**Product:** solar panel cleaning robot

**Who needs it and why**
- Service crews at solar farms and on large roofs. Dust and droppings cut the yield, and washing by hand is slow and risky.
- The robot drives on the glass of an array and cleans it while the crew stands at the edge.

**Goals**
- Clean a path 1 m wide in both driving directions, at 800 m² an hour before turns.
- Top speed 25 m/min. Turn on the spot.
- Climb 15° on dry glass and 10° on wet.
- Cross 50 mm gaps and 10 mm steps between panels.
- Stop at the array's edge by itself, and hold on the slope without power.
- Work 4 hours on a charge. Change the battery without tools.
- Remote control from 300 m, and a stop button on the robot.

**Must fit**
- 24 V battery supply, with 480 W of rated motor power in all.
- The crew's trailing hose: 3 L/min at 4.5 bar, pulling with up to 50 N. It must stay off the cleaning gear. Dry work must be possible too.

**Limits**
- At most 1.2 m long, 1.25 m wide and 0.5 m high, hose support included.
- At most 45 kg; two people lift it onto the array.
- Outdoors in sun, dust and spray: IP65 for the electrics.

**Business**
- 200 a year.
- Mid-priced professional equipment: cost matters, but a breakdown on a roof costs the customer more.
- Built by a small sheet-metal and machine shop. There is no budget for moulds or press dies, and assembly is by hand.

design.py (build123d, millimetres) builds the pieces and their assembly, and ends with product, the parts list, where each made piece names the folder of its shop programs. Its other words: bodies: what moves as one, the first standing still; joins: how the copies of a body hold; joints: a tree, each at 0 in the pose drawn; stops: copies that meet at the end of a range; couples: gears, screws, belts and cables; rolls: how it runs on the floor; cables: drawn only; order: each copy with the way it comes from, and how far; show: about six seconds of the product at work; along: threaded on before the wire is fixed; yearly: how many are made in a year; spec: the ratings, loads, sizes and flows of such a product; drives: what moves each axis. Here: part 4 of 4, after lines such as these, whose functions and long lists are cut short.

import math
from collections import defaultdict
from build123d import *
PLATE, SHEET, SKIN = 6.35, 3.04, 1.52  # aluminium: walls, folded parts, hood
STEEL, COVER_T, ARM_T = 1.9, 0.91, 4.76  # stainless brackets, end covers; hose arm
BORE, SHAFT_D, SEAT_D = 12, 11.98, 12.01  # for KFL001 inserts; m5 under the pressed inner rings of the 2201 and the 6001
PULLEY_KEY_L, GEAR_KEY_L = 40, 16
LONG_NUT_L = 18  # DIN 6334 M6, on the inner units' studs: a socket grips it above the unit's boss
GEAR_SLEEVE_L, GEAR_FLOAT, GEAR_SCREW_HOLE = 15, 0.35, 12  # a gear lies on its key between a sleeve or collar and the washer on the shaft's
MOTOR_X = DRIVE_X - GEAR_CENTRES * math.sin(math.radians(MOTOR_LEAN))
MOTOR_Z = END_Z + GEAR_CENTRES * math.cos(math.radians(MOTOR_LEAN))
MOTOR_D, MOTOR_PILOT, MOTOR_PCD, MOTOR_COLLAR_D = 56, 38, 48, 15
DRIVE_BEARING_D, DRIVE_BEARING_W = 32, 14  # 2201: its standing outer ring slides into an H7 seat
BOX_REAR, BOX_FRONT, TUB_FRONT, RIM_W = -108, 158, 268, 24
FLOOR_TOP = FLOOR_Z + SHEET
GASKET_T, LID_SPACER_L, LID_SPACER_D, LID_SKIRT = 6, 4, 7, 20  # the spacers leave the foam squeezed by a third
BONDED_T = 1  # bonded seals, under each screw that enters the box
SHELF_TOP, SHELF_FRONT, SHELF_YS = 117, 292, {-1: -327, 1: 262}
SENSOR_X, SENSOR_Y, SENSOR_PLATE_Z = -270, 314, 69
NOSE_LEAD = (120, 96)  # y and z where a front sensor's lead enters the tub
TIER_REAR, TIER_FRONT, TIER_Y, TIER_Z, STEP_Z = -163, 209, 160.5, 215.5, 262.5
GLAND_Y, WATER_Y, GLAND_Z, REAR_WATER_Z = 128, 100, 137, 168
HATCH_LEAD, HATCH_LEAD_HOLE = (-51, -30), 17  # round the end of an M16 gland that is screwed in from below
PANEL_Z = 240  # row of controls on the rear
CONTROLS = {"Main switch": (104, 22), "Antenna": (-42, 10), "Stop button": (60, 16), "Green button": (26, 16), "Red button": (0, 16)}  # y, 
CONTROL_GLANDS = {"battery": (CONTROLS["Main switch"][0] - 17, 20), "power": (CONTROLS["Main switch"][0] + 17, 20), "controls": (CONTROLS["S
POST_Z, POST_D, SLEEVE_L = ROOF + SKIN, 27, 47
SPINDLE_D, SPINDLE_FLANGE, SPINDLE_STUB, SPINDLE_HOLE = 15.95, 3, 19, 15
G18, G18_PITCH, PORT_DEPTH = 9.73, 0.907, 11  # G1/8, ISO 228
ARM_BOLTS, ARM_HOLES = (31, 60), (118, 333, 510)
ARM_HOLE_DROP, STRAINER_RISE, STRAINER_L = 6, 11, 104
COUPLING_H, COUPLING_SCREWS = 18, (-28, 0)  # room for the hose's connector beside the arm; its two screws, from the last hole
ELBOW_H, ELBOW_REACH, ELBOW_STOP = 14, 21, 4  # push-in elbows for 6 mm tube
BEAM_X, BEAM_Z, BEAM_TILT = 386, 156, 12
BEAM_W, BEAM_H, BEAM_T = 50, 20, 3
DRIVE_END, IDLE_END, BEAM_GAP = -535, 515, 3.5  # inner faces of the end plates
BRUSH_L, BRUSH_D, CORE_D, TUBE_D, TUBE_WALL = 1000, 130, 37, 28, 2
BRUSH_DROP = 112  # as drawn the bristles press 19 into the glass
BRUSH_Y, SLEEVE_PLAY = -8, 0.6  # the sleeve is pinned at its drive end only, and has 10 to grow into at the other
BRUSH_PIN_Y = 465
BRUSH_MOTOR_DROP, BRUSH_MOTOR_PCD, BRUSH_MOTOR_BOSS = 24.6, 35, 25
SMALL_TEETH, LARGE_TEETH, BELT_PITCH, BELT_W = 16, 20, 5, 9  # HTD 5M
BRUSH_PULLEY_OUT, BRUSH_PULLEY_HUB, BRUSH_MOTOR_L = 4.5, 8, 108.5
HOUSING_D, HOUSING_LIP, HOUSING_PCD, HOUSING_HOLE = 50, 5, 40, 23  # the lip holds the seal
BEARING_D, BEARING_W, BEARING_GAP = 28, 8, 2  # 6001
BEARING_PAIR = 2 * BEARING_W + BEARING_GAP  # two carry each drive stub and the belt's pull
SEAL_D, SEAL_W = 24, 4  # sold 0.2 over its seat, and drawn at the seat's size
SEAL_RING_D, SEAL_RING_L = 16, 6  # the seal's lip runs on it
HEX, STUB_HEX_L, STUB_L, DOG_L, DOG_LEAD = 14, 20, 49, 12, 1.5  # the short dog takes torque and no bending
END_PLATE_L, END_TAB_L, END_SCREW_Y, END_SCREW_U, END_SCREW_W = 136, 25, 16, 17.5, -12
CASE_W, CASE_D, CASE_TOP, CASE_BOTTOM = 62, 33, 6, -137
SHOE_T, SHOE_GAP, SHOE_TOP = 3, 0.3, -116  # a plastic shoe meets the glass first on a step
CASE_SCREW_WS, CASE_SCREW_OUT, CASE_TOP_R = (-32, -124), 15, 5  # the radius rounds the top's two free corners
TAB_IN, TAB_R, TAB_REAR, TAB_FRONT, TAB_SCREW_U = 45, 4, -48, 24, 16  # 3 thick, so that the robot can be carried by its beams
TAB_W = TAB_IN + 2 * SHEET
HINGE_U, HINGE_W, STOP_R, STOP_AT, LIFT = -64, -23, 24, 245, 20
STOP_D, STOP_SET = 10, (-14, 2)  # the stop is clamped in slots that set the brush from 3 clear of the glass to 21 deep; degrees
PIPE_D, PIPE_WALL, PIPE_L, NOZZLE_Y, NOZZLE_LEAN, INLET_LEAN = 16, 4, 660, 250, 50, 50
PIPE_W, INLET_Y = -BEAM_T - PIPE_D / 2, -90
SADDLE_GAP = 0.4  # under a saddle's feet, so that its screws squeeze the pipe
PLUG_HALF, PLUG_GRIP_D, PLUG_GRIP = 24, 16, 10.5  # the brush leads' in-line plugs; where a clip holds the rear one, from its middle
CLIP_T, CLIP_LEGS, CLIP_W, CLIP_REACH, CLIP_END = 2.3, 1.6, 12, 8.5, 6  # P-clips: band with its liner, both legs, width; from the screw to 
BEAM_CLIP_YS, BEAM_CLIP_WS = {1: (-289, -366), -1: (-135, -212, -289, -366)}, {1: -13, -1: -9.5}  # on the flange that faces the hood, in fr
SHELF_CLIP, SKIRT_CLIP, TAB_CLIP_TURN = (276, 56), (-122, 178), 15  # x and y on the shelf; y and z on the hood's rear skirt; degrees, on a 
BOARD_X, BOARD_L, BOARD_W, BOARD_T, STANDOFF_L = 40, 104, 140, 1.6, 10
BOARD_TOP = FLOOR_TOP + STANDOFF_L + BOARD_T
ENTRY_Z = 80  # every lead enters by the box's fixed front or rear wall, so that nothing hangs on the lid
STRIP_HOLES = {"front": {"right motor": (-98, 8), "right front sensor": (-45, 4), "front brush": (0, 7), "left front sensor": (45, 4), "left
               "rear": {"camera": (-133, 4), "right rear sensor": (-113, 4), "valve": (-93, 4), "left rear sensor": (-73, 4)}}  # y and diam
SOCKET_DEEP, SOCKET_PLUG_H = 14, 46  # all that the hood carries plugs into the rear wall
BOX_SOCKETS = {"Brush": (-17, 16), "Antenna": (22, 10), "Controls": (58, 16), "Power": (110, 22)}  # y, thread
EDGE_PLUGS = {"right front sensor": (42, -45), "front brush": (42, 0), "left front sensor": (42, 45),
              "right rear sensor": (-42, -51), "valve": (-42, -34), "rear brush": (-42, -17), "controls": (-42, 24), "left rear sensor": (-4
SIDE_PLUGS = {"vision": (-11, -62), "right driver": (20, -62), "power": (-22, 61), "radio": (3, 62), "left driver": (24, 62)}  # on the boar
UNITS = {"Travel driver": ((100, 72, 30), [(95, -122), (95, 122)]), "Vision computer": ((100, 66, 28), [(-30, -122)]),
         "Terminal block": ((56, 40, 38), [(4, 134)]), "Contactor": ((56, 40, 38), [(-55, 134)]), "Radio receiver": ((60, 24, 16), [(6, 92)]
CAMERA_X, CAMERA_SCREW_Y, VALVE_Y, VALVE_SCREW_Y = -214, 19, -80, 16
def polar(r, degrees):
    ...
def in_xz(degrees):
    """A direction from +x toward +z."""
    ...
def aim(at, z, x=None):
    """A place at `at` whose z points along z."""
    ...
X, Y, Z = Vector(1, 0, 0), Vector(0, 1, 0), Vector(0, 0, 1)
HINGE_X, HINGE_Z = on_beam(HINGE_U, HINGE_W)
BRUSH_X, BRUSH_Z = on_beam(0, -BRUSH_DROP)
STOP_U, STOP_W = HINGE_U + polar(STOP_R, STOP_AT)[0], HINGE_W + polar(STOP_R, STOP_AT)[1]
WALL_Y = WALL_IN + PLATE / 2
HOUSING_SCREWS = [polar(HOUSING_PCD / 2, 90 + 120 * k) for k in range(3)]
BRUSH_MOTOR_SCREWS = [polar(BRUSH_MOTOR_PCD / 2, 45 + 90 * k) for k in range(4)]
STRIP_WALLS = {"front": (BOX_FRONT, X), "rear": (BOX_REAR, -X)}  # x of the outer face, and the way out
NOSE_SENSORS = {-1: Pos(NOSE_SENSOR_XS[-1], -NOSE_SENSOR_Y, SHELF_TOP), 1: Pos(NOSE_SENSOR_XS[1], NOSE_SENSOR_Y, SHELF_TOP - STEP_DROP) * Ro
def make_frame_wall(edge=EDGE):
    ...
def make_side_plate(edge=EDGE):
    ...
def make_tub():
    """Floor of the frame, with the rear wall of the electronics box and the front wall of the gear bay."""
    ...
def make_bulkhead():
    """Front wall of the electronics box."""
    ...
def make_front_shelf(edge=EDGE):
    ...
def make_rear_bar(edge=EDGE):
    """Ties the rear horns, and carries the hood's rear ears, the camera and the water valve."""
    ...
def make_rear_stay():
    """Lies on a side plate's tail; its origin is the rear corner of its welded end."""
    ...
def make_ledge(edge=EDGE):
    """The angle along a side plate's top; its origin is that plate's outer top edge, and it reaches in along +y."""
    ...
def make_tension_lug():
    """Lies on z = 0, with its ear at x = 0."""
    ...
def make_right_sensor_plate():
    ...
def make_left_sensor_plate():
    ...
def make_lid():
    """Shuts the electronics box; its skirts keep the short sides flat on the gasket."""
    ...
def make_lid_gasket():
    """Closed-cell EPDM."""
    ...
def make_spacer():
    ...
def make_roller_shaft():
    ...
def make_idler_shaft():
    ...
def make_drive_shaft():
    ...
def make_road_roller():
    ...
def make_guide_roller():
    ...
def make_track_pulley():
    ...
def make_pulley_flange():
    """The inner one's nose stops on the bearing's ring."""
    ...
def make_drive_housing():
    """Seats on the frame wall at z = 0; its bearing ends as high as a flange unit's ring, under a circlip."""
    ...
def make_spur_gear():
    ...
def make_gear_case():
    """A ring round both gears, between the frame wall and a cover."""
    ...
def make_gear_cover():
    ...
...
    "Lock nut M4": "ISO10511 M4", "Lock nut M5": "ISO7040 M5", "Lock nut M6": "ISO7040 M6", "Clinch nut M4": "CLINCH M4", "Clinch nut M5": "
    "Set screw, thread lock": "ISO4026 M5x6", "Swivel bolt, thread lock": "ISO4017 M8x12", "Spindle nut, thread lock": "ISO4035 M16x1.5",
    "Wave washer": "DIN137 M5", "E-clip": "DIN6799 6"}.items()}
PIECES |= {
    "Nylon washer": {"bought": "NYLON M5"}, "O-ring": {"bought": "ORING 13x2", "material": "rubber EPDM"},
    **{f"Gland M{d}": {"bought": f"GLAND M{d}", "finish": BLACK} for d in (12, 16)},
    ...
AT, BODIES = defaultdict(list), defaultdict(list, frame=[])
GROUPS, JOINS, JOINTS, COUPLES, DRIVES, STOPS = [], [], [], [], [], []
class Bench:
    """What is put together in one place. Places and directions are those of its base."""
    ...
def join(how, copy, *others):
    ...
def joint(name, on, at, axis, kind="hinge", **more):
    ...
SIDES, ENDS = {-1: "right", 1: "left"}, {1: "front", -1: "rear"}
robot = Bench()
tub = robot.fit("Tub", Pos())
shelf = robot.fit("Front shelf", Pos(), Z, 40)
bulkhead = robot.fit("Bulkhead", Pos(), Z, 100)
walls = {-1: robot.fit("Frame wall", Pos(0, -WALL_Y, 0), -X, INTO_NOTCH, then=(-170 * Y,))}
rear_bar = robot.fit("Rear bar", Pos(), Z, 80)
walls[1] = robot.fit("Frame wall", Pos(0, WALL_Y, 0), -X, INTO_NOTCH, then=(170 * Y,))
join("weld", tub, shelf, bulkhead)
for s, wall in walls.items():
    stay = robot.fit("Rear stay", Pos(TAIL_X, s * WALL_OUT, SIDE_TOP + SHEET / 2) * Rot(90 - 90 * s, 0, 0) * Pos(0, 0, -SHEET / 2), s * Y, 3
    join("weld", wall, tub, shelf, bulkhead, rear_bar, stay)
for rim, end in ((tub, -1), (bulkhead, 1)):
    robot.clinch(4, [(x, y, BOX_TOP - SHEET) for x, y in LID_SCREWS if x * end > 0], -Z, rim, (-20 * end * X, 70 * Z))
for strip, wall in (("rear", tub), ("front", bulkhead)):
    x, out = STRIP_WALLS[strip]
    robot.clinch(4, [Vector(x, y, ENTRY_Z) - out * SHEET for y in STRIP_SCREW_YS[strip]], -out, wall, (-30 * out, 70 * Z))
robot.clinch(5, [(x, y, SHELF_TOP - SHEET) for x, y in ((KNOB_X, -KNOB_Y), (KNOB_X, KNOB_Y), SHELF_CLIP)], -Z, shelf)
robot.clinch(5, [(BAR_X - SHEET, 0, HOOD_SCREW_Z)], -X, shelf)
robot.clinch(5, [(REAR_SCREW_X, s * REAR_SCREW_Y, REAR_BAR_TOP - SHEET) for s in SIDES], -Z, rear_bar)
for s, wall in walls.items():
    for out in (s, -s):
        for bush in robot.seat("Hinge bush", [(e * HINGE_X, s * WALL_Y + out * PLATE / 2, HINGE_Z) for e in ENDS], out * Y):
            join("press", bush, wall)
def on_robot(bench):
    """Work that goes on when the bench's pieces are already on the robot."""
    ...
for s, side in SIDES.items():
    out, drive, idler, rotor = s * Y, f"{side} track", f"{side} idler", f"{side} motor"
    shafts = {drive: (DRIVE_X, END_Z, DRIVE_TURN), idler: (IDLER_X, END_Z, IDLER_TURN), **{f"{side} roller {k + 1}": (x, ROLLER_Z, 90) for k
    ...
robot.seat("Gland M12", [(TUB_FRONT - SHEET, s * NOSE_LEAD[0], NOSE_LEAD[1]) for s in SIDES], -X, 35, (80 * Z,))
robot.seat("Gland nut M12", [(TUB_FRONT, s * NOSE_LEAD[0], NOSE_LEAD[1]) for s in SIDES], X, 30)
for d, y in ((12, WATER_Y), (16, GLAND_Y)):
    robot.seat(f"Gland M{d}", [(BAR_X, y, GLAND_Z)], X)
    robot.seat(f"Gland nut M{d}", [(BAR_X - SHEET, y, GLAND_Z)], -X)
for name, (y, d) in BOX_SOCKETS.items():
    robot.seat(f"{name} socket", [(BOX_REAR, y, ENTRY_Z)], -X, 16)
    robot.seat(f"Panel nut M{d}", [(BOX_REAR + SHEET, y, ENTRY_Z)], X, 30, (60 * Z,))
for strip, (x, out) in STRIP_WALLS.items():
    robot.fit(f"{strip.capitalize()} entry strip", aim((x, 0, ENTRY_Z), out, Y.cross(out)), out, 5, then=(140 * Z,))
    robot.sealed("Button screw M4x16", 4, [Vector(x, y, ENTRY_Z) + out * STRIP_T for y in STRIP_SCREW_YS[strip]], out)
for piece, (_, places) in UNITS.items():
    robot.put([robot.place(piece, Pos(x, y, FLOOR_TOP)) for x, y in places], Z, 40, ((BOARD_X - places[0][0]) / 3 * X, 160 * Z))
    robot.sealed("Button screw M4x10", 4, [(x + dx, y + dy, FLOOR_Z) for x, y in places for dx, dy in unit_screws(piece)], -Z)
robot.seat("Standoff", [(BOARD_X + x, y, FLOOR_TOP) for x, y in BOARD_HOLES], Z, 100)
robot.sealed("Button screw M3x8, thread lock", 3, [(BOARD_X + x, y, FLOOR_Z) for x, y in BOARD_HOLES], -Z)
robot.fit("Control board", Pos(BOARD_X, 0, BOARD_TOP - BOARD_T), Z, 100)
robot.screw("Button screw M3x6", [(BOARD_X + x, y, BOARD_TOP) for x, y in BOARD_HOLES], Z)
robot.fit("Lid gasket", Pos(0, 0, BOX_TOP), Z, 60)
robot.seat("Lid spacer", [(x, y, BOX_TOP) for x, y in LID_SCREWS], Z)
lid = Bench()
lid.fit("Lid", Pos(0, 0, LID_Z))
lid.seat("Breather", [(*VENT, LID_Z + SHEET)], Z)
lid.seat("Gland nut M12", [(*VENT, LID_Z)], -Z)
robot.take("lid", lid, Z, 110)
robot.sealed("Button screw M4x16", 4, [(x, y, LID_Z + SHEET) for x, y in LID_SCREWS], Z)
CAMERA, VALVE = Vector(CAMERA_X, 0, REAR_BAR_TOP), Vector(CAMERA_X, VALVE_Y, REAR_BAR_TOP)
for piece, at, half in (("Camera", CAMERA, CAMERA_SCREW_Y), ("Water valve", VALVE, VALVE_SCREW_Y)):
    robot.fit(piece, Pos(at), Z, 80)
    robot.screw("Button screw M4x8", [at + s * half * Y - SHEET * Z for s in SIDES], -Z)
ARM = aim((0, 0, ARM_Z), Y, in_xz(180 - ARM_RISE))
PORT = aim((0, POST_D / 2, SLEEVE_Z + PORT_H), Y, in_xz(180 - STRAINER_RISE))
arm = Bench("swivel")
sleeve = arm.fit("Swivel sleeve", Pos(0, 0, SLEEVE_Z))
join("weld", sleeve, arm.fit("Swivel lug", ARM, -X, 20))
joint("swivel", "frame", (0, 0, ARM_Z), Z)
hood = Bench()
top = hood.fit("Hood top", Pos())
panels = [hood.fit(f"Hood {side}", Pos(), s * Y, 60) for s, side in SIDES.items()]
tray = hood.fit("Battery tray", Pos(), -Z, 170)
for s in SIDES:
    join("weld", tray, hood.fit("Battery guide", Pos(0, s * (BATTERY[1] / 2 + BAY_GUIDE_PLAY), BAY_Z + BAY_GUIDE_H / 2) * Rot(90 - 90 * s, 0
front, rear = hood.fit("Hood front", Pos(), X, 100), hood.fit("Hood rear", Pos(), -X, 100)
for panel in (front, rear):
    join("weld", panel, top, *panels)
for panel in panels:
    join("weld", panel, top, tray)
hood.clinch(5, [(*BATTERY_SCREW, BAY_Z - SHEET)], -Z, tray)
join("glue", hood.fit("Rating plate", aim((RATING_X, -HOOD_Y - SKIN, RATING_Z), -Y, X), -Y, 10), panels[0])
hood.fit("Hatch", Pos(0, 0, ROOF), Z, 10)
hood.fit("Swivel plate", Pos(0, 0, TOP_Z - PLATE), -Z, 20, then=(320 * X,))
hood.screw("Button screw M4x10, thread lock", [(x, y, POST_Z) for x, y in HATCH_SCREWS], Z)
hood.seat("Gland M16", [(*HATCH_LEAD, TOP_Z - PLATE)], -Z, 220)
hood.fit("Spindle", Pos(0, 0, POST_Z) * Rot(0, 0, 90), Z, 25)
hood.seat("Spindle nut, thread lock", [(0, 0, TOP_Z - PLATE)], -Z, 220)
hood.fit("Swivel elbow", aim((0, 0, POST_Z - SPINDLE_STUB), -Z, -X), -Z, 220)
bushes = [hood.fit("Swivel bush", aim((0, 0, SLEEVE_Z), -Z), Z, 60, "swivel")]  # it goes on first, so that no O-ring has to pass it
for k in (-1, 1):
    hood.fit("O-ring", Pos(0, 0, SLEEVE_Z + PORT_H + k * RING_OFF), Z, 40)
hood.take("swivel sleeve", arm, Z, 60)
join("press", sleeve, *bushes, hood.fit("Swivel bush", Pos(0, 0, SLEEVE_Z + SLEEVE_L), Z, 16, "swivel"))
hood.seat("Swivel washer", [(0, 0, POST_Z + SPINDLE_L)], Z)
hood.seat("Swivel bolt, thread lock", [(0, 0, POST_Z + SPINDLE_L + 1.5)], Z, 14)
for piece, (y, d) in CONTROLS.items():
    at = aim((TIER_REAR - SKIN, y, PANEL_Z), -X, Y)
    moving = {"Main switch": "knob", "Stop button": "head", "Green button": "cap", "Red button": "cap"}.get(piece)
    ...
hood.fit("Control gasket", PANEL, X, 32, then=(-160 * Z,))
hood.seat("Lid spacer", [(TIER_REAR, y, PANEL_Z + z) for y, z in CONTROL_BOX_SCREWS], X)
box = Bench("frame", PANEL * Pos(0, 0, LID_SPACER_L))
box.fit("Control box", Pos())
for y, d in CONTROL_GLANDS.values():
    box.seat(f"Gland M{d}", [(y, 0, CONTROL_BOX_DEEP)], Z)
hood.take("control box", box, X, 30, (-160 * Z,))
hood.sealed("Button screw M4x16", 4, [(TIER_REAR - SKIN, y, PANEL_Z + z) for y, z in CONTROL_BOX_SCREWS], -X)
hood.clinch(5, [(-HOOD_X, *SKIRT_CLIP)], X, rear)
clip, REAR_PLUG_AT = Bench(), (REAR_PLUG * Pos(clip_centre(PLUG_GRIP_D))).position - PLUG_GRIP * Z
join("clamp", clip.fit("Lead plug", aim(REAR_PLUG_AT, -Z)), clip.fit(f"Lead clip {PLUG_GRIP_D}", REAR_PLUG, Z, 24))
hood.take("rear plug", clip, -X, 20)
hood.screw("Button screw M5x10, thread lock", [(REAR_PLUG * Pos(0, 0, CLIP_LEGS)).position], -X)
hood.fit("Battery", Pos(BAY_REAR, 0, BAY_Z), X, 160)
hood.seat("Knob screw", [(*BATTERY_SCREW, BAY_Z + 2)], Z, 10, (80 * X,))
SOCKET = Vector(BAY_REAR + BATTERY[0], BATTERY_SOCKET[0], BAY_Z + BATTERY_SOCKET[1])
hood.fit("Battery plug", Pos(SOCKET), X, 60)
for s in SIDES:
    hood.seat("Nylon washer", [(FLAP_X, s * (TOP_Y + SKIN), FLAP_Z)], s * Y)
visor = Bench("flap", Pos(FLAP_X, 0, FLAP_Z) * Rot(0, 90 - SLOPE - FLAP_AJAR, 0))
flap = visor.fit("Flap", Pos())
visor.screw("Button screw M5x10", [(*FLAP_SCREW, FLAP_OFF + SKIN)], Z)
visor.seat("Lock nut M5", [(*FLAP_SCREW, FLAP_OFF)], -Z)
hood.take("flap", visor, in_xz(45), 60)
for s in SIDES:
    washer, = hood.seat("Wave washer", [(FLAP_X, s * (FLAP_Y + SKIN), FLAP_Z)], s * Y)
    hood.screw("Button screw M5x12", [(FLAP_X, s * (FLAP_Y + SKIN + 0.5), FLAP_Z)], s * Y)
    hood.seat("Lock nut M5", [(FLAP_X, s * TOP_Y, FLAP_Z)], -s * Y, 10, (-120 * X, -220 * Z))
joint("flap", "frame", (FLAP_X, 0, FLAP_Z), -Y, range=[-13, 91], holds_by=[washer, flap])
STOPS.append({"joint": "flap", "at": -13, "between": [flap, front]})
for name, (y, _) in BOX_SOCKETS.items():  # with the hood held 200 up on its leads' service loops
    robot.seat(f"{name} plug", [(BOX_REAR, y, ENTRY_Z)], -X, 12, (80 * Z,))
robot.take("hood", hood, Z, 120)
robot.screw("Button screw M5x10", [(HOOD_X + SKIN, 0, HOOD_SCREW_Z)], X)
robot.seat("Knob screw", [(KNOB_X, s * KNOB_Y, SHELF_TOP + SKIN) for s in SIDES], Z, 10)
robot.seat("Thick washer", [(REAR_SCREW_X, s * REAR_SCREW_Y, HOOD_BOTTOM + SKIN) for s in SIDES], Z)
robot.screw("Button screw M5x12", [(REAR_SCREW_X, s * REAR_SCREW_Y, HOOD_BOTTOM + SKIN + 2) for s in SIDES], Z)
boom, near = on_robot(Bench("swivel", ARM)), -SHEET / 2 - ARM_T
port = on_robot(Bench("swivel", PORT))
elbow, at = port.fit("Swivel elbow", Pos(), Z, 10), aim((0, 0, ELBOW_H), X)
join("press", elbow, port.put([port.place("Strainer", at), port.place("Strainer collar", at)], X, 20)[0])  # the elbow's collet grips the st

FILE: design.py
# ---------------------------------------------------------------- brush units
def end_plate_with_bearing(piece, y, inward, base, beam_body, brush_body, stub=None):
    """An end plate, its bearings and the housing, on a bench of their own; y runs inward from the plate. stub: the drive stub's place, which is pressed through two bearings."""
    bench = Bench(beam_body, base * Pos(0, y, 0) * Rot(0, 0, 90 - 90 * inward))
    plate, axis = bench.fit(piece, Pos()), aim((0, 0, -BRUSH_DROP), Y, -X)
    for k in (-1, 1):
        bench.clinch(4, [(k * (CASE_W / 2 - COVER_T - 0.1 - SHEET), -CASE_SCREW_OUT, w) for w in CASE_SCREW_WS], -k * X, plate)
    seat, deep = Bench(beam_body, bench.base), BEARING_PAIR if stub else BEARING_W

    def bearing(z):
        at = axis * Pos(0, 0, z)
        return seat.put([seat.place("Bearing outer ring", at), seat.place("Bearing inner ring", at, brush_body)], -Y, z + 12)[1]

    housing = seat.fit("Stub housing" if stub else "Bearing housing", axis)
    join("press", seat.fit("Shaft seal", axis * Pos(0, 0, deep + HOUSING_LIP - SEAL_W), Y, 8), housing)
    seat.fit("Seal ring", axis * Pos(0, 0, deep), -Y, deep + 10, brush_body)
    ring = bearing(deep - BEARING_W)
    if stub:
        seat.fit("Bearing spacer", axis * Pos(0, 0, BEARING_W), -Y, 14, brush_body)
        rings = ring, bearing(0)
        join("press", seat.fit("Drive stub", stub, Y, STUB_L + 2, brush_body), *rings)
    bench.take(f"{brush_body} {piece.split()[0].lower()} bearing", seat, Y, 30)
    screw_housing(bench, HOUSING_SCREWS[:1])
    return bench


def lead_clip(bench, d, at, screw=None):
    """A P-clip on the face at `at`. Gives the place of the lead."""
    out = Plane(at).z_dir
    bench.fit(f"Lead clip {d}", at, out, 20)
    if screw:
        bench.screw(screw, [at.position + out * CLIP_LEGS], out)
    return (bench.base * at * Pos(clip_centre(d))).position


def screw_housing(bench, screws):
    bench.screw("Button screw M4x12, thread lock", [(u, -SHEET, w - BRUSH_DROP) for u, w in screws], -Y)

def screw_end_plate(unit, y):
    unit.screw("Button screw M4x8, thread lock", [(k * END_SCREW_U, y, SHEET) for k in (-1, 1)], Z)
    for k in (-1, 1):
        unit.screw("Button screw M4x8, thread lock", [(k * (BEAM_W / 2 + SHEET), y, END_SCREW_W)], k * X)


BEAMS, CLIPS = {}, {1: [], -1: []}  # the clips of each brush's lead, from the hood to the motor
for e, end in ENDS.items():
    body, brush, rotor = f"{end} beam", f"{end} brush", f"{end} brush motor"
    base = BEAMS[e] = Pos(e * BEAM_X, 0, BEAM_Z) * Rot(0, -e * BEAM_TILT, 0)
    unit = Bench(body, base)
    beam, ends = unit.fit("Beam", Pos()), (DRIVE_END + END_SCREW_Y, IDLE_END - END_SCREW_Y)
    unit.clinch(4, [(k * END_SCREW_U, y, -BEAM_T) for y in ends for k in (-1, 1)], -Z, beam)
    for k in (-1, 1):
        unit.clinch(4, [(k * (BEAM_W / 2 - BEAM_T), y, END_SCREW_W) for y in ends], -k * X, beam)
    for y in BEAM_CLIP_YS[e]:
        outside, inside = Vector(-e * BEAM_W / 2, y, BEAM_CLIP_WS[e]), Vector(e * (BEAM_T - BEAM_W / 2), y, BEAM_CLIP_WS[e])
        if e > 0:  # the front clips lie outside the flange, the rear ones inside the channel
            CLIPS[e].append(lead_clip(unit, 10, aim(outside, -X, -Z), "Button screw M5x12"))
            unit.seat("Lock nut M5", [inside], X, 12, (-30 * Z,))
        else:
            unit.clinch(5, [outside], X, beam)
            CLIPS[e].append(lead_clip(unit, 7, aim(inside, -X, -Z), "Button screw M5x8, thread lock"))

    outward = Bench(body, base * Rot(0, 0, 90 - 90 * e))  # x points away from the robot
    outward.steps = unit.steps
    spray = Bench(body, outward.base * Pos(0, 0, PIPE_W))
    pipe = spray.fit("Spray pipe", Pos())
    for s in SIDES:
        spray.seat("Pipe plug", [(0, s * PIPE_L / 2, 0)], s * Y)
    spray.seat("Nozzle", [s * NOZZLE_Y * Y + pipe_way(NOZZLE_LEAN) * PIPE_D / 2 for s in SIDES], pipe_way(NOZZLE_LEAN))
    spray.fit("Pipe elbow", aim(INLET_Y * Y + pipe_way(-INLET_LEAN) * PIPE_D / 2, pipe_way(-INLET_LEAN), Y), pipe_way(-INLET_LEAN), 12)
    unit.take(f"{end} spray pipe", spray, -Z, 40)
    for s in SIDES:
        outward.fit("Beam tab", Pos(0, s * WALL_Y, 0), -X, 60)
        join("clamp", outward.fit("Pipe saddle", Pos(0, s * WALL_Y, -BEAM_T), -Z, 30), pipe)
        if (e, s) == (1, -1):  # the front lead crosses this tab, in a clip under its inner screw
            unit.seat("Thick washer", [(-TAB_SCREW_U, -WALL_Y, SHEET)], Z)
            CLIPS[e].insert(0, lead_clip(unit, 10, Pos(-TAB_SCREW_U, -WALL_Y, SHEET + 2) * Rot(0, 0, 180 - TAB_CLIP_TURN), "Button screw M5x20"))
        outward.screw("Button screw M5x16", [(k * TAB_SCREW_U, s * WALL_Y, SHEET) for k in (-1, 1) if (e, s, k) != (1, -1, -1)], Z)
        outward.seat("Lock nut M5", [(k * TAB_SCREW_U, s * WALL_Y, -BEAM_T - SADDLE_GAP - 1) for k in (-1, 1)], -Z, 20)

    small = aim((0, 0, -BRUSH_MOTOR_DROP), -Y, in_xz(BRUSH_BELT.tooth_on(0, BELT_PHASE)))
    large = aim((0, 0, -BRUSH_DROP), -Y, in_xz(270 - e * BEAM_TILT - (60 if e < 0 else 0)))  # the dog fits the roller, and the pulley the belt
    case = end_plate_with_bearing("Drive end plate", DRIVE_END, 1, base, body, brush, large * Pos(0, 0, -BEARING_PAIR - SEAL_RING_L) * Rot(180, 0, 0))
    stator, motor_shaft = case.put([case.place("Brush motor", aim((0, 0, -BRUSH_MOTOR_DROP), -Y, X)), case.place("Brush motor shaft", small, rotor)], Y, 60)
    case.screw("Button screw M4x8, thread lock", [(u, -SHEET, w - BRUSH_MOTOR_DROP) for u, w in BRUSH_MOTOR_SCREWS], -Y)
    case.fit("Pulley spacer", large, -Y, 30, brush)
    pulleys = [case.fit(piece, at * Pos(0, 0, BRUSH_PULLEY_OUT), -Y, 30, turning) for piece, at, turning in (("Large pulley", large, brush), ("Small pulley", small, rotor))]
    for at, flat, turning in ((large, SHAFT_D / 2 - 1, brush), (small, 3, rotor)):
        seat = at * aim((flat + 5, 0, BRUSH_PULLEY_OUT + BRUSH_PULLEY_HUB / 2), X)
        case.fit("Pulley screw, thread lock", seat, Plane(seat).z_dir, 8, turning)
    belt = case.fit("Brush belt", Pos(0, -BRUSH_PULLEY_OUT - BRUSH_PULLEY_HUB - 2.5 - BELT_W / 2, 0) * Rot(90, 0, 0), -Y, 30)
    screw_housing(case, HOUSING_SCREWS[1:])
    unit.take(f"{end} drive case", case, -Y, 130)
    screw_end_plate(unit, ends[0])

    middle = Vector(e * BRUSH_X, BRUSH_Y, BRUSH_Z)
    roller, far = Bench(brush, aim(middle, Y, Z)), BRUSH_L / 2
    tube = roller.fit("Brush tube", Pos())
    plugs = [roller.fit("Drive plug", Pos(0, 0, -far), -Z, 50), roller.fit("Idle plug", Pos(0, 0, far) * Rot(180, 0, 0), Z, 50)]
    join("glue", tube, *plugs)
    join("press", roller.fit("Plug pin", aim((0, 0, BRUSH_PIN_Y), X, Z), X, 32), tube, plugs[1])
    core, _ = roller.put([roller.place("Brush core", Pos()), roller.place("Bristles", Pos())], Z, BRUSH_L + 20)
    join("press", roller.fit("Brush pin", aim((0, 0, -BRUSH_PIN_Y), X, Z), X, 40), core, tube, plugs[0])
    unit.take(f"{end} roller", roller, Y, 1100)
    idle = end_plate_with_bearing("Idle end plate", IDLE_END, -1, base, body, brush)
    screw_housing(idle, HOUSING_SCREWS[1:])
    unit.take(f"{end} idle end", idle, Y, 40)
    screw_end_plate(unit, ends[1])
    unit.fit("Brush axle", aim((0, IDLE_END, -BRUSH_DROP), -Y), Y, 40, brush)
    for s, y in ((-1, DRIVE_END), (1, IDLE_END)):
        for piece in ("End cover", "Case shoe"):
            unit.fit(piece, Pos(0, y, 0) * Rot(0, 0, 90 + 90 * s), s * Y, 40)
        for k in (-1, 1):
            unit.screw("Button screw M4x8, thread lock", [(k * CASE_W / 2, y + s * CASE_SCREW_OUT, CASE_SCREW_WS[0])], k * X)
            unit.screw("Button screw M4x10, thread lock", [(k * (CASE_W / 2 + SHOE_T), y + s * CASE_SCREW_OUT, CASE_SCREW_WS[1])], k * X)

    hinge = on_robot(outward)
    stops = [hinge.fit("Stop sleeve", aim((STOP_U, s * (WALL_Y + TAB_IN / 2), STOP_W), -s * Y), s * Y, 50) for s in SIDES]
    robot.take(f"{end} brush unit", unit, e * X, 120)
    for s in SIDES:
        y = s * (WALL_Y + TAB_W / 2)
        pin = hinge.fit("Beam pin", aim((HINGE_U, y, HINGE_W), -s * Y), s * Y, 60)
        join("snap", pin, hinge.fit("E-clip", aim((HINGE_U, y - s * (TAB_W + 0.42), HINGE_W), -s * Y, Z), Z, 10))
        hinge.screw("Cap screw M5x60", [(STOP_U, y, STOP_W)], s * Y)
        hinge.seat("Lock nut M5", [(STOP_U, y - s * TAB_W, STOP_W)], -s * Y)
    joint(body, "frame", (e * HINGE_X, 0, HINGE_Z), -e * Y, range=[0, LIFT], holds_by="load")  # its weight lays it on its stop, and a step in the glass lifts it; 20 degrees is an estimate
    STOPS.extend({"joint": body, "at": angle, "between": [stops[1], walls[e]]} for angle in (0, LIFT))
    joint(brush, body, middle, Y)
    joint(rotor, body, (base * Pos(0, DRIVE_END, -BRUSH_MOTOR_DROP)).position, Y)
    COUPLES.append({"follows": rotor, "drive": brush, "between": pulleys[::-1], "belt": belt})
    DRIVES.append({"joint": brush, "by": [stator, motor_shaft], "rated": 1, "peak": 2.5, "speed": 2016})

PLUG_AT, PLUG_WAY = Vector(327, -12, 148), Vector(46, -35, 15).normalized()
robot.fit("Lead plug", aim(PLUG_AT, PLUG_WAY), Z, 60)
ON_SHELF = lead_clip(robot, 7, Pos(*SHELF_CLIP, SHELF_TOP), "Button screw M5x10, thread lock")


# ================================================================ leads and water tubes
CABLES = []


def lead(d, finish, *corners, bend=4):
    """A lead through corners (x, y, z) or (x, y, z, body), each rounded to `bend` diameters where there is room."""
    points, bodies = [Vector(tuple(p)[:3]) for p in corners], [(*p, "frame")[3] for p in corners]
    ways = [(b - a).normalized() for a, b in zip(points, points[1:])]
    backs = [0] + [bend * d * math.tan(math.radians(a.get_angle(b)) / 2) for a, b in zip(ways, ways[1:])] + [0]
    room = [min(1, (b - a).length / max(backs[k] + backs[k + 1], 1e-6)) for k, (a, b) in enumerate(zip(points, points[1:]))]
    through = [(bodies[0], points[0], ways[0])]
    for k in range(1, len(ways)):
        back = backs[k] * min(room[k - 1], room[k])
        through += [(bodies[k], points[k] - ways[k - 1] * back, ways[k - 1]), (bodies[k], points[k] + ways[k] * back, ways[k])]
    through.append((bodies[-1], points[-1], ways[-1]))
    kept = [p for k, p in enumerate(through) if k == len(through) - 1 or (through[k + 1][1] - p[1]).length > 1]
    CABLES.append({"d": d, "finish": finish, "through": [[body, listed(at), listed(way)] for body, at, way in kept]})


def entry(strip, name, outside, inside):
    """Two corners of a lead that goes through an entry strip: so far outside its wall, and so far inside."""
    x, out = STRIP_WALLS[strip]
    return [Vector(x, STRIP_HOLES[strip][name][0], ENTRY_Z) + out * by for by in (outside, -inside)]


def onto_board(name):
    """The last corners of a lead to a plug on the board's front or rear edge."""
    x, y = EDGE_PLUGS[name]
    return [(BOARD_X + x, y, z) for z in (ENTRY_Z, BOARD_TOP + 8)]


def through_clip(at, way, before, after, body="frame"):
    """Two corners of a lead that runs straight through a clip."""
    return [(*(at + way * by), body) for by in (-before, after)]


def unit_top(piece):
    return FLOOR_TOP + UNITS[piece][0][2]


def local(base, body, *points):
    return [(*(base * Pos(p)).position, body) for p in points]


LEAD, GREY_LEAD, TUBE = "black rubber", "#8c8a84 plastic", "white plastic"
for s, side in SIDES.items():  # the leads to the front strip stay ahead of the lid
    outside, inside = entry("front", f"{side} motor", 42, 34)
    lead(8, LEAD, (MOTOR_X - MOTOR_D / 2, s * 262, MOTOR_Z), (151, s * 262, MOTOR_Z), (166, s * 195, 158), (166, s * 112, 158), (outside.X, outside.Y, 150), outside, inside,
         (inside.X, inside.Y, unit_top("Travel driver")), bend=3)
    y, z = s * NOSE_LEAD[0], NOSE_LEAD[1]
    foot = NOSE_SENSORS[s].position - (SHELF_TOP - z) * Z
    lead(4, LEAD, foot - (7 if s < 0 else 12) * s * Y, (foot.X, s * 245, foot.Z), (290, s * 195, z), (290, y, z), (222, y, z), *entry("front", f"{side} front sensor", 56, 20),
         *onto_board(f"{side} front sensor"))
    rear_sensor = [(SENSOR_X, s * (SENSOR_Y - 8.8), 116), (SENSOR_X, s * 285, 116), (-262, s * 262, 96), (-245.5, s * 240, 96), (-245.5, s * 215, 130), (-190, s * 205, 150), (-150, s * 165, 135)]
    outside, inside = entry("rear", f"{side} rear sensor", 32, 24)
    if s < 0:
        lead(4, LEAD, *rear_sensor, (outside.X, outside.Y, 112), outside, inside, *onto_board("right rear sensor"))
    else:  # it crosses over the plugs, and over their leads in the box
        lead(4, LEAD, *rear_sensor, (-124, 135, 102), (-124, -25, 102), (-150, -42, 95), outside - 12 * X, inside, (-55, -40, 96), (-30, 44, 96), *onto_board("left rear sensor"))
    x, y = SIDE_PLUGS[f"{side} driver"]
    lead(4, LEAD, (BOARD_X + x, y, BOARD_TOP + 8), (BOARD_X + x, y, 76), (BOARD_X + x, s * 100, 76), (BOARD_X + x, s * 100, unit_top("Travel driver")))
for plug, (x, y), piece in (("vision", (10, -100), "Vision computer"), ("radio", (20, 92), "Radio receiver"), ("power", (18, 122), "Terminal block")):
    px, py = SIDE_PLUGS[plug]
    lead(8 if plug == "power" else 4, LEAD, (BOARD_X + px, py, BOARD_TOP + 8), (BOARD_X + px, py, 87), (x, y, 87), (x, y, unit_top(piece)))
TERMINALS = unit_top("Terminal block")
lead(10, "red rubber", (-12, 145, TERMINALS), (-12, 145, 96), (-74, 145, 96), (-74, 145, unit_top("Contactor")), bend=3)
lead(4, LEAD, (-20, 133, TERMINALS), (-20, 133, 78), (-60, 133, 78), (-60, 133, unit_top("Contactor")))
lead(8, "red rubber", (20, 146, TERMINALS), (20, 146, 90), (115, 140, 90), (115, 140, unit_top("Travel driver")), bend=3)
lead(8, "red rubber", (26, 134, TERMINALS), (26, 134, 98), (115, 70, 98), (115, -135, 98), (115, -135, unit_top("Travel driver")), bend=3)

# from the rear wall's sockets into the box
INSIDE, OUTSIDE = [{name: Vector(BOX_REAR + x, y, ENTRY_Z) for name, (y, _) in BOX_SOCKETS.items()} for x in (SOCKET_DEEP, -SOCKET_PLUG_H)]
for finish, dy, x, y in (("red rubber", 5, -14, 121), (LEAD, -5, 2, 118)):
    pin = INSIDE["Power"] + dy * Y
    lead(5, finish, pin, (-40, pin.Y, ENTRY_Z), (x, y, ENTRY_Z), (x, y, TERMINALS), bend=3)
lead(7, LEAD, INSIDE["Brush"], *onto_board("rear brush"), bend=3)
lead(6, LEAD, INSIDE["Controls"], INSIDE["Controls"] + 20 * X, *onto_board("controls"), bend=3)
lead(3, LEAD, INSIDE["Antenna"], INSIDE["Antenna"] + 14 * X, (-62, 40, 62), (-12, 92, 62), (-12, 92, unit_top("Radio receiver")))
outside, inside = entry("rear", "camera", 52, 80)
lead(4, LEAD, CAMERA + 28 * Z, CAMERA + 72 * Z, (outside.X, outside.Y, CAMERA.Z + 72), outside, inside, (inside.X, inside.Y, unit_top("Vision computer")))
lead(4, LEAD, VALVE + (0, 38, 27), VALVE + (0, 38, 46), (-178, -48, 155), (-178, -54, 96), *entry("rear", "valve", 62, 24), *onto_board("valve"))


def into_plug(name, x, d):
    """The return leg of a service loop, from its far end at x over the lid, and down to a plug in the rear wall."""
    plug = OUTSIDE[name]
    behind = plug.X - 3 * d - 1
    return (x, plug.Y, LOOP_Z), (behind, plug.Y, LOOP_Z), (behind, plug.Y, plug.Z), plug


def from_gland(name, y):
    """From a terminal at y out through a gland of the control box."""
    gland = CONTROL_GLANDS[name][0]
    return (BEHIND, y, PANEL_Z), (BEHIND + 10, gland, PANEL_Z), (-58, gland, PANEL_Z)


# in the hood; each lead to the box has a loop that lets the hood up by 200
BEHIND, LOOP_Z = TIER_REAR - SKIN + 30, 150  # the controls' terminals; the loops' lower legs
SWITCH_Y, AERIAL_Y, STOP_Y, GREEN_Y, RED_Y = [y for y, _ in CONTROLS.values()]
lead(10, "red rubber", SOCKET + (11, 15, 0), SOCKET + (11, 48, 0), (0, SOCKET.Y + 48, SOCKET.Z), *from_gland("battery", SWITCH_Y - 10)[::-1], bend=3)
lead(10, "red rubber", *from_gland("power", SWITCH_Y + 10), (60, BOX_SOCKETS["Power"][0], 218), *into_plug("Power", 60, 10), bend=3)
lead(6, LEAD, *from_gland("controls", STOP_Y - 4)[::2], (40, BOX_SOCKETS["Controls"][0], 218), *into_plug("Controls", 40, 6), bend=3)
for a, b in ((STOP_Y + 4, GREEN_Y + 4), (GREEN_Y - 4, RED_Y)):
    lead(3, LEAD, (BEHIND, a, PANEL_Z + 4), (BEHIND + 12, a, PANEL_Z + 9), (BEHIND + 12, b, PANEL_Z + 9), (BEHIND, b, PANEL_Z + 4), bend=3)
lead(3, LEAD, (TIER_REAR - SKIN + 10, AERIAL_Y, PANEL_Z), (-115, AERIAL_Y, PANEL_Z), (-80, AERIAL_Y, 200), (30, BOX_SOCKETS["Antenna"][0], 200), *into_plug("Antenna", 30, 4))


def into_motor(e, w):
    """The last corners of a brush's lead; it leaves the motor's end off centre, toward its clips."""
    return local(BEAMS[e], f"{ENDS[e]} beam", *[(-e * 10, DRIVE_END + BRUSH_MOTOR_L + dy, w) for dy in (14, 0)])


# the brushes' leads: a gland or a screwed clip grips each end of every free length, and none is long enough to reach the bristles
outside, _ = entry("front", "front brush", 36, 20)
lead(7, LEAD, *onto_board("front brush")[::-1], outside, (outside.X, 0, 124), (216, 70, 122), (216, GLAND_Y, GLAND_Z), (303, GLAND_Y, GLAND_Z), *through_clip(ON_SHELF, -Y, 36, 12),
     PLUG_AT - PLUG_WAY * 48, PLUG_AT - PLUG_WAY * PLUG_HALF, bend=3)
on_tab, first, last = CLIPS[1]
lead(10, "#2a2a2c plastic", PLUG_AT + PLUG_WAY * PLUG_HALF, PLUG_AT + PLUG_WAY * 42, (374, -112, 168, "front beam"), *through_clip(on_tab, Vector(*polar(1, 270 - TAB_CLIP_TURN)), 16, 28, "front beam"),
     (338, -242, 146, "front beam"), *through_clip(first, -Y, 20, first.Y - last.Y + 14, "front beam"), *into_motor(1, BEAM_CLIP_WS[1] - clip_centre(10).X), bend=3)
lead(7, GREY_LEAD, *into_plug("Brush", 60, 7)[::-1], (60, HATCH_LEAD[1], 230), (*HATCH_LEAD, 230), (*HATCH_LEAD, 339), (-108, 6, 339), (-124, -64, 341), (-148, -93, 306), (-195, -96, 238),
     (REAR_PLUG_AT.X, REAR_PLUG_AT.Y, 214), REAR_PLUG_AT + PLUG_HALF * Z, bend=3)
first, *_, last = CLIPS[-1]
lead(7, GREY_LEAD, REAR_PLUG_AT - PLUG_HALF * Z, (REAR_PLUG_AT.X, REAR_PLUG_AT.Y, 121), (-352, REAR_PLUG_AT.Y, 112, "rear beam"), *through_clip(first, -Y, 29, first.Y - last.Y + 14, "rear beam"),
     *into_motor(-1, -BRUSH_MOTOR_DROP), bend=3)

valve_in, valve_front, valve_rear = [(VALVE + at - way * 10, VALVE + at + way * 28) for at, way in VALVE_PORTS.values()]
OUTLET_Z = POST_Z - SPINDLE_STUB - ELBOW_H
lead(6, TUBE, (-ELBOW_STOP, 0, OUTLET_Z), (-85, 0, OUTLET_Z), (-95, -69, 228), (35, -69, 228), (35, -69, 178), (-125, -69, valve_in[1].Z + 4), *valve_in[::-1])  # looped too; the valve's push-in ports let both tubes go
INLET = pipe_way(-INLET_LEAN) * (PIPE_D / 2 + ELBOW_H) + PIPE_W * Z + INLET_Y * Y
# the front tube lies loose over the lid; out of the valve's port, it is laid aside
lead(6, LEAD, *valve_front, (-120, -91, 134), (138, -84, 134), (180, 20, 146), (226, 60, GLAND_Z), (226, WATER_Y, GLAND_Z), (302, WATER_Y, GLAND_Z),
     *local(BEAMS[1], "front beam", INLET + (-16, 66, -4), INLET + (0, 32, 0), INLET + ELBOW_STOP * Y), bend=3)
lead(6, LEAD, valve_rear[0], (CAMERA_X, VALVE_Y, REAR_WATER_Z), (-272, VALVE_Y, REAR_WATER_Z),
     *local(BEAMS[-1] * Rot(0, 0, 180), "rear beam", INLET + (-16, 66, -4), INLET + (0, 32, 0), INLET + ELBOW_STOP * Y))
CLIP = (10 - ARM_HOLE_DROP, 4.2 - SHEET / 2)
lead(6, TUBE, *local(PORT, "swivel", (STRAINER_L - 12, 0, ELBOW_H), (STRAINER_L + 20, 0, ELBOW_H)),
     *local(ARM, "swivel", (190, *CLIP), (ARM_HOLES[1] + 45, *CLIP), *[(ARM_HOLES[2] - dx, -ARM_HOLE_DROP, COUPLING_H - SHEET / 2) for dx in (88, 38)]), bend=10)


def copies(piece, part):
    return [at * part for at in AT[piece]]


if __name__ == "__main__":
    assembly = Compound(children=[
        *copies("Frame wall", make_frame_wall()),  # Frame wall
        *copies("Side plate", make_side_plate()),  # Side plate
        *copies("Spacer", make_spacer()),  # Spacer
        *copies("Track pulley", make_track_pulley()),  # Track pulley
        *copies("Pulley flange", make_pulley_flange()),  # Pulley flange
        *copies("Hose arm", make_hose_arm()),  # Hose arm
        *copies("Swivel plate", make_swivel_plate()),  # Swivel plate
        *copies("Bearing housing", make_bearing_housing()),  # Bearing housing
        *copies("Drive plug", make_drive_plug()),  # Drive plug
        *copies("Drive housing", make_drive_housing()),  # Drive housing
        *copies("Tub", make_tub()),  # Tub
        *copies("Bulkhead", make_bulkhead()),  # Bulkhead
        *copies("Front shelf", make_front_shelf()),  # Front shelf
        *copies("Rear bar", make_rear_bar()),  # Rear bar
        *copies("Rear stay", make_rear_stay()),  # Rear stay
        *copies("Ledge", make_ledge()),  # Ledge
        *copies("Right sensor plate", make_right_sensor_plate()),  # Right sensor plate
        *copies("Left sensor plate", make_left_sensor_plate()),  # Left sensor plate
        *copies("Stub housing", make_stub_housing()),  # Stub housing
        *copies("Gear case", make_gear_case()),  # Gear case
        *copies("Gear cover", make_gear_cover()),  # Gear cover
        *copies("Gear gasket", make_gear_gasket()),  # Gear gasket
        *copies("Brake cover", make_brake_cover()),  # Brake cover
        *copies("Control box", make_control_box()),  # Control box
        *copies("Control gasket", make_control_gasket()),  # Control gasket
        *copies("Lid", make_lid()),  # Lid
        *copies("Idle end plate", make_idle_end_plate()),  # Idle end plate
        *copies("Drive end plate", make_drive_end_plate()),  # Drive end plate
        *copies("Hood right", make_hood_right()),  # Hood right
        *copies("Hood left", make_hood_left()),  # Hood left
        *copies("Hood front", make_hood_front()),  # Hood front
        *copies("Hood rear", make_hood_rear()),  # Hood rear
        *copies("Hood top", make_hood_top()),  # Hood top
        *copies("Battery tray", make_battery_tray()),  # Battery tray
        *copies("Hatch", make_hatch()),  # Hatch
        *copies("Flap", make_flap()),  # Flap
        *copies("Battery guide", make_battery_guide()),  # Battery guide
        *copies("Beam", make_beam()),  # Beam
        *copies("Brush tube", make_brush_tube()),  # Brush tube
        *copies("Spray pipe", make_spray_pipe()),  # Spray pipe
        *copies("Tension lug", make_tension_lug()),  # Tension lug
        *copies("Beam tab", make_beam_tab()),  # Beam tab
        *copies("End cover", make_end_cover()),  # End cover
        *copies("Swivel sleeve", make_swivel_sleeve()),  # Swivel sleeve
        *copies("Swivel lug", make_swivel_lug()),  # Swivel lug
        *copies("Roller shaft", make_roller_shaft()),  # Roller shaft
        *copies("Idler shaft", make_idler_shaft()),  # Idler shaft
        *copies("Drive shaft", make_drive_shaft()),  # Drive shaft
        *copies("Spindle", make_spindle()),  # Spindle
        *copies("Drive stub", make_drive_stub()),  # Drive stub
        *copies("Road roller", make_road_roller()),  # Road roller
        *copies("Guide roller", make_guide_roller()),  # Guide roller
        *copies("Hinge bush", make_hinge_bush()),  # Hinge bush
        *copies("Case shoe", make_case_shoe()),  # Case shoe
        *copies("Spur gear", make_spur_gear()),  # Spur gear
        *copies("Lid gasket", make_lid_gasket()),  # Lid gasket
        *copies("Rating plate", make_rating_plate()),  # Rating plate
        *copies("Control board", make_control_board()),  # Control board
        *copies("Brush axle", make_brush_axle()),  # Brush axle

        *copies("Idle plug", make_idle_plug()),  # Idle plug
        *copies("Cap screw M5x60", make_cap_screw(5, 60)),  # Cap screw M5x60
        *copies("Cap screw M6x12, thread lock", make_cap_screw(6, 12)),  # Cap screw M6x12, thread lock
        *copies("Cap screw M6x25, thread lock", make_cap_screw(6, 25)),  # Cap screw M6x25, thread lock
        *copies("Cap screw M6x30, thread lock", make_cap_screw(6, 30)),  # Cap screw M6x30, thread lock
        *copies("Cap screw M8x20, thread lock", make_cap_screw(8, 20)),  # Cap screw M8x20, thread lock
        *copies("Hexagon bolt M5x30", make_hexagon_bolt(5, 30)),  # Hexagon bolt M5x30
        *copies("Hexagon bolt M6x20", make_hexagon_bolt(6, 20)),  # Hexagon bolt M6x20
        *copies("Button screw M3x6", make_button_screw(3, 6)),  # Button screw M3x6
        *copies("Button screw M4x8", make_button_screw(4, 8)),  # Button screw M4x8
        *copies("Button screw M4x10", make_button_screw(4, 10)),  # Button screw M4x10
        *copies("Button screw M4x12", make_button_screw(4, 12)),  # Button screw M4x12
        *copies("Button screw M4x16", make_button_screw(4, 16)),  # Button screw M4x16
        *copies("Button screw M5x10", make_button_screw(5, 10)),  # Button screw M5x10
        *copies("Button screw M5x12", make_button_screw(5, 12)),  # Button screw M5x12
        *copies("Button screw M5x16", make_button_screw(5, 16)),  # Button screw M5x16
        *copies("Button screw M5x20", make_button_screw(5, 20)),  # Button screw M5x20
        *copies("Button screw M3x8, thread lock", make_button_screw(3, 8)),  # Button screw M3x8, thread lock
        *copies("Button screw M4x8, thread lock", make_button_screw(4, 8)),  # Button screw M4x8, thread lock
        *copies("Button screw M4x10, thread lock", make_button_screw(4, 10)),  # Button screw M4x10, thread lock
        *copies("Button screw M4x12, thread lock", make_button_screw(4, 12)),  # Button screw M4x12, thread lock
        *copies("Button screw M4x16, thread lock", make_button_screw(4, 16)),  # Button screw M4x16, thread lock
        *copies("Button screw M5x8, thread lock", make_button_screw(5, 8)),  # Button screw M5x8, thread lock
        *copies("Button screw M5x10, thread lock", make_button_screw(5, 10)),  # Button screw M5x10, thread lock
        *copies("Button screw M5x16, thread lock", make_button_screw(5, 16)),  # Button screw M5x16, thread lock
        *copies("Lock nut M4", make_nut(4, 7, 3.2, 1.8)),  # Lock nut M4
        *copies("Lock nut M5", make_nut(5, 8, 4.7, 1.5)),  # Lock nut M5
        *copies("Lock nut M6", make_nut(6, 10, 5.2, 1.8)),  # Lock nut M6
        *copies("Long nut M6, thread lock", make_nut(6, 10, LONG_NUT_L)),  # Long nut M6, thread lock
        *copies("Clinch nut M4", make_clinch_nut(4)),  # Clinch nut M4
        *copies("Clinch nut M5", make_clinch_nut(5)),  # Clinch nut M5
        *copies("Set screw, thread lock", make_set_screw(5, 6)),  # Set screw, thread lock
        *copies("Swivel bolt, thread lock", make_hexagon_bolt(8, 12)),  # Swivel bolt, thread lock
        *copies("Spindle nut, thread lock", make_nut(16, 24, 8)),  # Spindle nut, thread lock
        *copies("Wave washer", make_ring(5.3, 10, 0.5)),  # Wave washer
        *copies("E-clip", make_e_clip()),  # E-clip
        *copies("Bearing inner ring", make_ring(BORE, 17.1, BEARING_W)),  # Bearing inner ring
        *copies("Bearing outer ring", make_ring(17.2, BEARING_D, BEARING_W)),  # Bearing outer ring
        *copies("Drive bearing inner ring", make_ring(BORE, 17.5, DRIVE_BEARING_W)),  # Drive bearing inner ring
        *copies("Drive bearing outer ring", make_ring(17.6, DRIVE_BEARING_D, DRIVE_BEARING_W)),  # Drive bearing outer ring
        *copies("Nylon washer", make_ring(5.3, 10, 1)),  # Nylon washer
        *copies("O-ring", make_o_ring()),  # O-ring
        *copies("Gland M12", make_gland(12)),  # Gland M12
        *copies("Gland M16", make_gland(16)),  # Gland M16
        *copies("Gland M20", make_gland(20)),  # Gland M20
        *copies("Gland nut M12", make_nut(12, 17, 4.5)),  # Gland nut M12
        *copies("Gland nut M16", make_nut(16, 22, 4.5)),  # Gland nut M16
        *copies("Breather", make_breather()),  # Breather
        *copies("Standoff", make_nut(3, 5.5, STANDOFF_L)),  # Standoff
        *copies("Bonded seal M3", make_ring(3.6, 7.5, BONDED_T)),  # Bonded seal M3
        *copies("Bonded seal M4", make_ring(4.5, 7, BONDED_T)),  # Bonded seal M4
        *copies("Bonded seal M6", make_ring(6.7, 11, BONDED_T)),  # Bonded seal M6
        *copies("Bonded seal M8", make_ring(8.7, 14, BONDED_T)),  # Bonded seal M8
        *copies("Thick washer", make_ring(5.3, 15, 2)),  # Thick washer
        *copies("Lid spacer", make_ring(4.3, LID_SPACER_D, LID_SPACER_L)),  # Lid spacer
        *copies("Swivel washer", make_ring(8.4, 30, 1.5)),  # Swivel washer
        *copies("Knob screw", make_knob_screw()),  # Knob screw
        *copies("Beam pin", make_beam_pin()),  # Beam pin
        *copies("Stop sleeve", make_ring(5.3, STOP_D, TAB_IN)),  # Stop sleeve
        *copies("Roller pin", make_spring_pin(24)),  # Roller pin
        *copies("Brush pin", make_spring_pin(36)),  # Brush pin
        *copies("Plug pin", make_spring_pin(28)),  # Plug pin
        *copies("Pulley key", make_key(PULLEY_KEY_L)),  # Pulley key
        *copies("Gear key", make_key(GEAR_KEY_L)),  # Gear key
        *copies("Eye bolt", make_eye_bolt()),  # Eye bolt
        *copies("Bearing circlip", make_circlip()),  # Bearing circlip
        *copies("Gear sleeve", make_ring(BORE + 0.05, 16, GEAR_SLEEVE_L)),  # Gear sleeve
        *copies("Bearing spacer", make_ring(BORE + 0.05, 16, BEARING_GAP)),  # Bearing spacer
        *copies("Bearing unit housing", make_unit_housing()),  # Bearing unit housing
        *copies("Bearing unit ring", make_unit_ring()),  # Bearing unit ring
        *copies("Bearing unit grub screw", make_set_screw(4, 3)),  # Bearing unit grub screw
        *copies("Shaft seal", make_shaft_seal()),  # Shaft seal
        *copies("Seal ring", make_ring(BORE + 0.02, SEAL_RING_D, SEAL_RING_L)),  # Seal ring
        *copies("Track", make_track()),  # Track
        *copies("Travel motor", make_travel_motor()),  # Travel motor
        *copies("Travel motor brake", make_travel_brake()),  # Travel motor brake
        *copies("Travel motor shaft", make_travel_motor_shaft()),  # Travel motor shaft
        *copies("Brush motor", make_brush_motor()),  # Brush motor
        *copies("Brush motor shaft", make_brush_motor_shaft()),  # Brush motor shaft
        *copies("Small pulley", make_belt_pulley(SMALL_TEETH, 8, 2)),  # Small pulley
        *copies("Large pulley", make_belt_pulley(LARGE_TEETH, BORE, 0)),  # Large pulley
        *copies("Black button screw M4x10", make_button_screw(4, 10)),  # Black button screw M4x10
        *copies("Pulley screw, thread lock", make_set_screw(4, 5)),  # Pulley screw, thread lock
        *copies("Pulley spacer", make_ring(BORE + 0.05, 16, BRUSH_PULLEY_OUT)),  # Pulley spacer
        *copies("Brush belt", make_brush_belt()),  # Brush belt
        *copies("Brush core", make_brush_core()),  # Brush core
        *copies("Bristles", make_bristles()),  # Bristles
        *copies("Pipe saddle", make_pipe_saddle()),  # Pipe saddle
        *copies("Nozzle", make_nozzle()),  # Nozzle
        *copies("Pipe plug", make_pipe_plug()),  # Pipe plug
        *copies("Pipe elbow", make_elbow(6, 4, 10)),  # Pipe elbow
        *copies("Swivel elbow", make_elbow(G18, 6, 13)),  # Swivel elbow
        *copies("Lead plug", make_lead_plug()),  # Lead plug
        *copies("Lead clip 7", make_lead_clip(7)),  # Lead clip 7
        *copies("Lead clip 10", make_lead_clip(10)),  # Lead clip 10
        *copies("Lead clip 16", make_lead_clip(PLUG_GRIP_D)),  # Lead clip 16
        *copies("Battery plug", make_battery_plug()),  # Battery plug
        *copies("Brush socket", make_box_socket(BOX_SOCKETS["Brush"][1])),  # Brush socket
        *copies("Brush plug", make_box_plug(BOX_SOCKETS["Brush"][1])),  # Brush plug
        *copies("Antenna socket", make_box_socket(BOX_SOCKETS["Antenna"][1])),  # Antenna socket
        *copies("Antenna plug", make_box_plug(BOX_SOCKETS["Antenna"][1])),  # Antenna plug
        *copies("Controls socket", make_box_socket(BOX_SOCKETS["Controls"][1])),  # Controls socket
        *copies("Controls plug", make_box_plug(BOX_SOCKETS["Controls"][1])),  # Controls plug
        *copies("Power socket", make_box_socket(BOX_SOCKETS["Power"][1])),  # Power socket
        *copies("Power plug", make_box_plug(BOX_SOCKETS["Power"][1])),  # Power plug
        *copies("Swivel bush", make_swivel_bush()),  # Swivel bush
        *copies("Strainer", make_strainer()),  # Strainer
        *copies("Strainer collar", make_strainer_collar()),  # Strainer collar
        *copies("Tube clip", make_tube_clip()),  # Tube clip
        *copies("Hose coupling", make_hose_coupling()),  # Hose coupling
        *copies("Travel driver", make_box_unit("Travel driver")),  # Travel driver
        *copies("Vision computer", make_box_unit("Vision computer")),  # Vision computer
        *copies("Terminal block", make_box_unit("Terminal block")),  # Terminal block
        *copies("Contactor", make_box_unit("Contactor")),  # Contactor
        *copies("Radio receiver", make_box_unit("Radio receiver")),  # Radio receiver
        *copies("Front entry strip", make_entry_strip("front")),  # Front entry strip
        *copies("Rear entry strip", make_entry_strip("rear")),  # Rear entry strip
        *copies("Camera", make_camera()),  # Camera
        *copies("Water valve", make_water_valve()),  # Water valve
        *copies("Front edge sensor", make_front_sensor()),  # Front edge sensor
        *copies("Rear edge sensor", make_rear_sensor()),  # Rear edge sensor
        *copies("Rear edge sensor cap", make_rear_sensor_cap()),  # Rear edge sensor cap
        *copies("Sensor nut", make_nut(18, 24, 4)),  # Sensor nut
        *copies("Battery", make_battery()),  # Battery
        *copies("Main switch", make_switch_body(22, 5, 30)),  # Main switch
        *copies("Main switch knob", make_switch_knob()),  # Main switch knob
        *copies("Stop button", make_switch_body(16, 5, 30)),  # Stop button
        *copies("Stop button head", make_stop_head()),  # Stop button head
        *copies("Green button", make_switch_body(16, 2, 30)),  # Green button
        *copies("Red button", make_switch_body(16, 2, 30)),  # Red button
        *copies("Green button cap", make_button_cap()),  # Green button cap
        *copies("Red button cap", make_button_cap()),  # Red button cap
        *copies("Antenna", make_antenna()),  # Antenna
        *copies("Panel nut M10", make_nut(10, 13, 3)),  # Panel nut M10
        *copies("Panel nut M16", make_nut(16, 19, 3)),  # Panel nut M16
        *copies("Panel nut M22", make_nut(22, 25, 3)),  # Panel nut M22
    ])

product = {
    "name": "Tracked solar panel cleaning robot",
    "yearly": 200,
    "pieces": PIECES,
    "bodies": dict(BODIES),
    "joins": JOINS,
    "joints": JOINTS,
    "stops": STOPS,
    "couples": COUPLES,
    "drives": DRIVES,
    "rolls": {"along": [1, 0, 0], "wheels": []},  # it runs on its tracks, 150 mm to a turn of their pulleys, and steers by their speeds
    # Supply, 24 V, 42.5 A with all four motors at their peak: the 10 Ah pack (40 A fuse, 45 A for 10 s) -> plug -> main switch -> the box's power socket
    # -> terminal block, by two-core leads of 4 mm2; plugs, switch and contactor bear 50 A. The block holds the common minus and a fuse for each branch.
    # Logic rail, 24 V, 1 A: terminal block (3 A fuse) -> control board (2 A fuse).
    # Drive rails, 24 V, behind the contactor: a 20 A fuse and 2.5 mm2 to each travel driver (10 A, 15 at peak); a 15 A fuse and doubled 1 mm2 cores and pins to the board.
    # Each brush (2.3 A, 5.75 at peak) has its own 4 A blade fuse and a shunt on the board; the controller stops a brush that draws over 3 A for a second.
    # The stop button lies in series with the valve and with the contactor's coil, which the board drives; without power the brakes close.
    # Each travel motor, with its Hall encoder and brake, has one 8 mm lead to its driver; each brush motor one lead to the board, the rear one by the box's brush socket.
    # 5 V, 1 A from the board's converter: controller and radio receiver. The camera is fed by the vision computer.
    # No lead fits a socket on the board with another pin-out: JST XH with 2 pins for the valve, 3 for a sensor, 4 for a driver, 5 for the vision computer and 7 for the controls;
    # PH with 4 for the radio; VH with 2 for a brush and 7 for the supply.
    # Four edge sensors and the valve: 24 V, each by its own lead to the board. The stop button and the two lit buttons share one lead and the box's controls socket.
    "cables": CABLES,
    "order": GROUPS + robot.steps,
    "show": [{"move": {"roll": 600, "right track": 1440, "left track": 1440, "front brush": -2160, "rear brush": 2160, "swivel": 70}, "seconds": 3, "steady": True},
             {"move": {"front beam": 15, "rear beam": 15, "front brush": -2880, "rear brush": 2880, "swivel": -60}, "seconds": 1},
             {"move": {"roll": 0, "right track": 0, "left track": 0, "front beam": 0, "rear beam": 0, "front brush": -5040, "rear brush": 5040, "swivel": 0}, "seconds": 3, "steady": True}],
    # Set 19 deep and at full speed, the brushes take 17 W each wet and 36 dry, and the pack lasts 3.2 and 2.1 hours.
    "spec": {"grams": 37500, "volts": 24, "watts": 480, "run_hours": 4, "ip": 65,
             # a trailing hose on the coupling's nipple (an estimate), a hand on a beam, and half the robot when it is carried by its beams
             "loads": [{"on": "Hose coupling-1", "newtons": 50, "way": [0, 0, -1], "at": listed((ARM * Pos(ARM_HOLES[2] + 44, -ARM_HOLE_DROP, COUPLING_H - SHEET / 2)).position)},
                       {"on": "Beam-1", "newtons": 150, "way": [0, 0, -1], "at": [BEAM_X, 0, BEAM_Z]},
                       {"on": "Beam-2", "newtons": 185, "way": [0, 0, 1], "at": [-BEAM_X, 0, BEAM_Z]}],
             "flows": [{"of": "water", "bar": 4.5, "in": listed((PORT * Pos(STRAINER_L - 14, 0, ELBOW_H)).position), "out": [2 - ELBOW_STOP, 0, OUTLET_Z], "bore": 3}]},
}
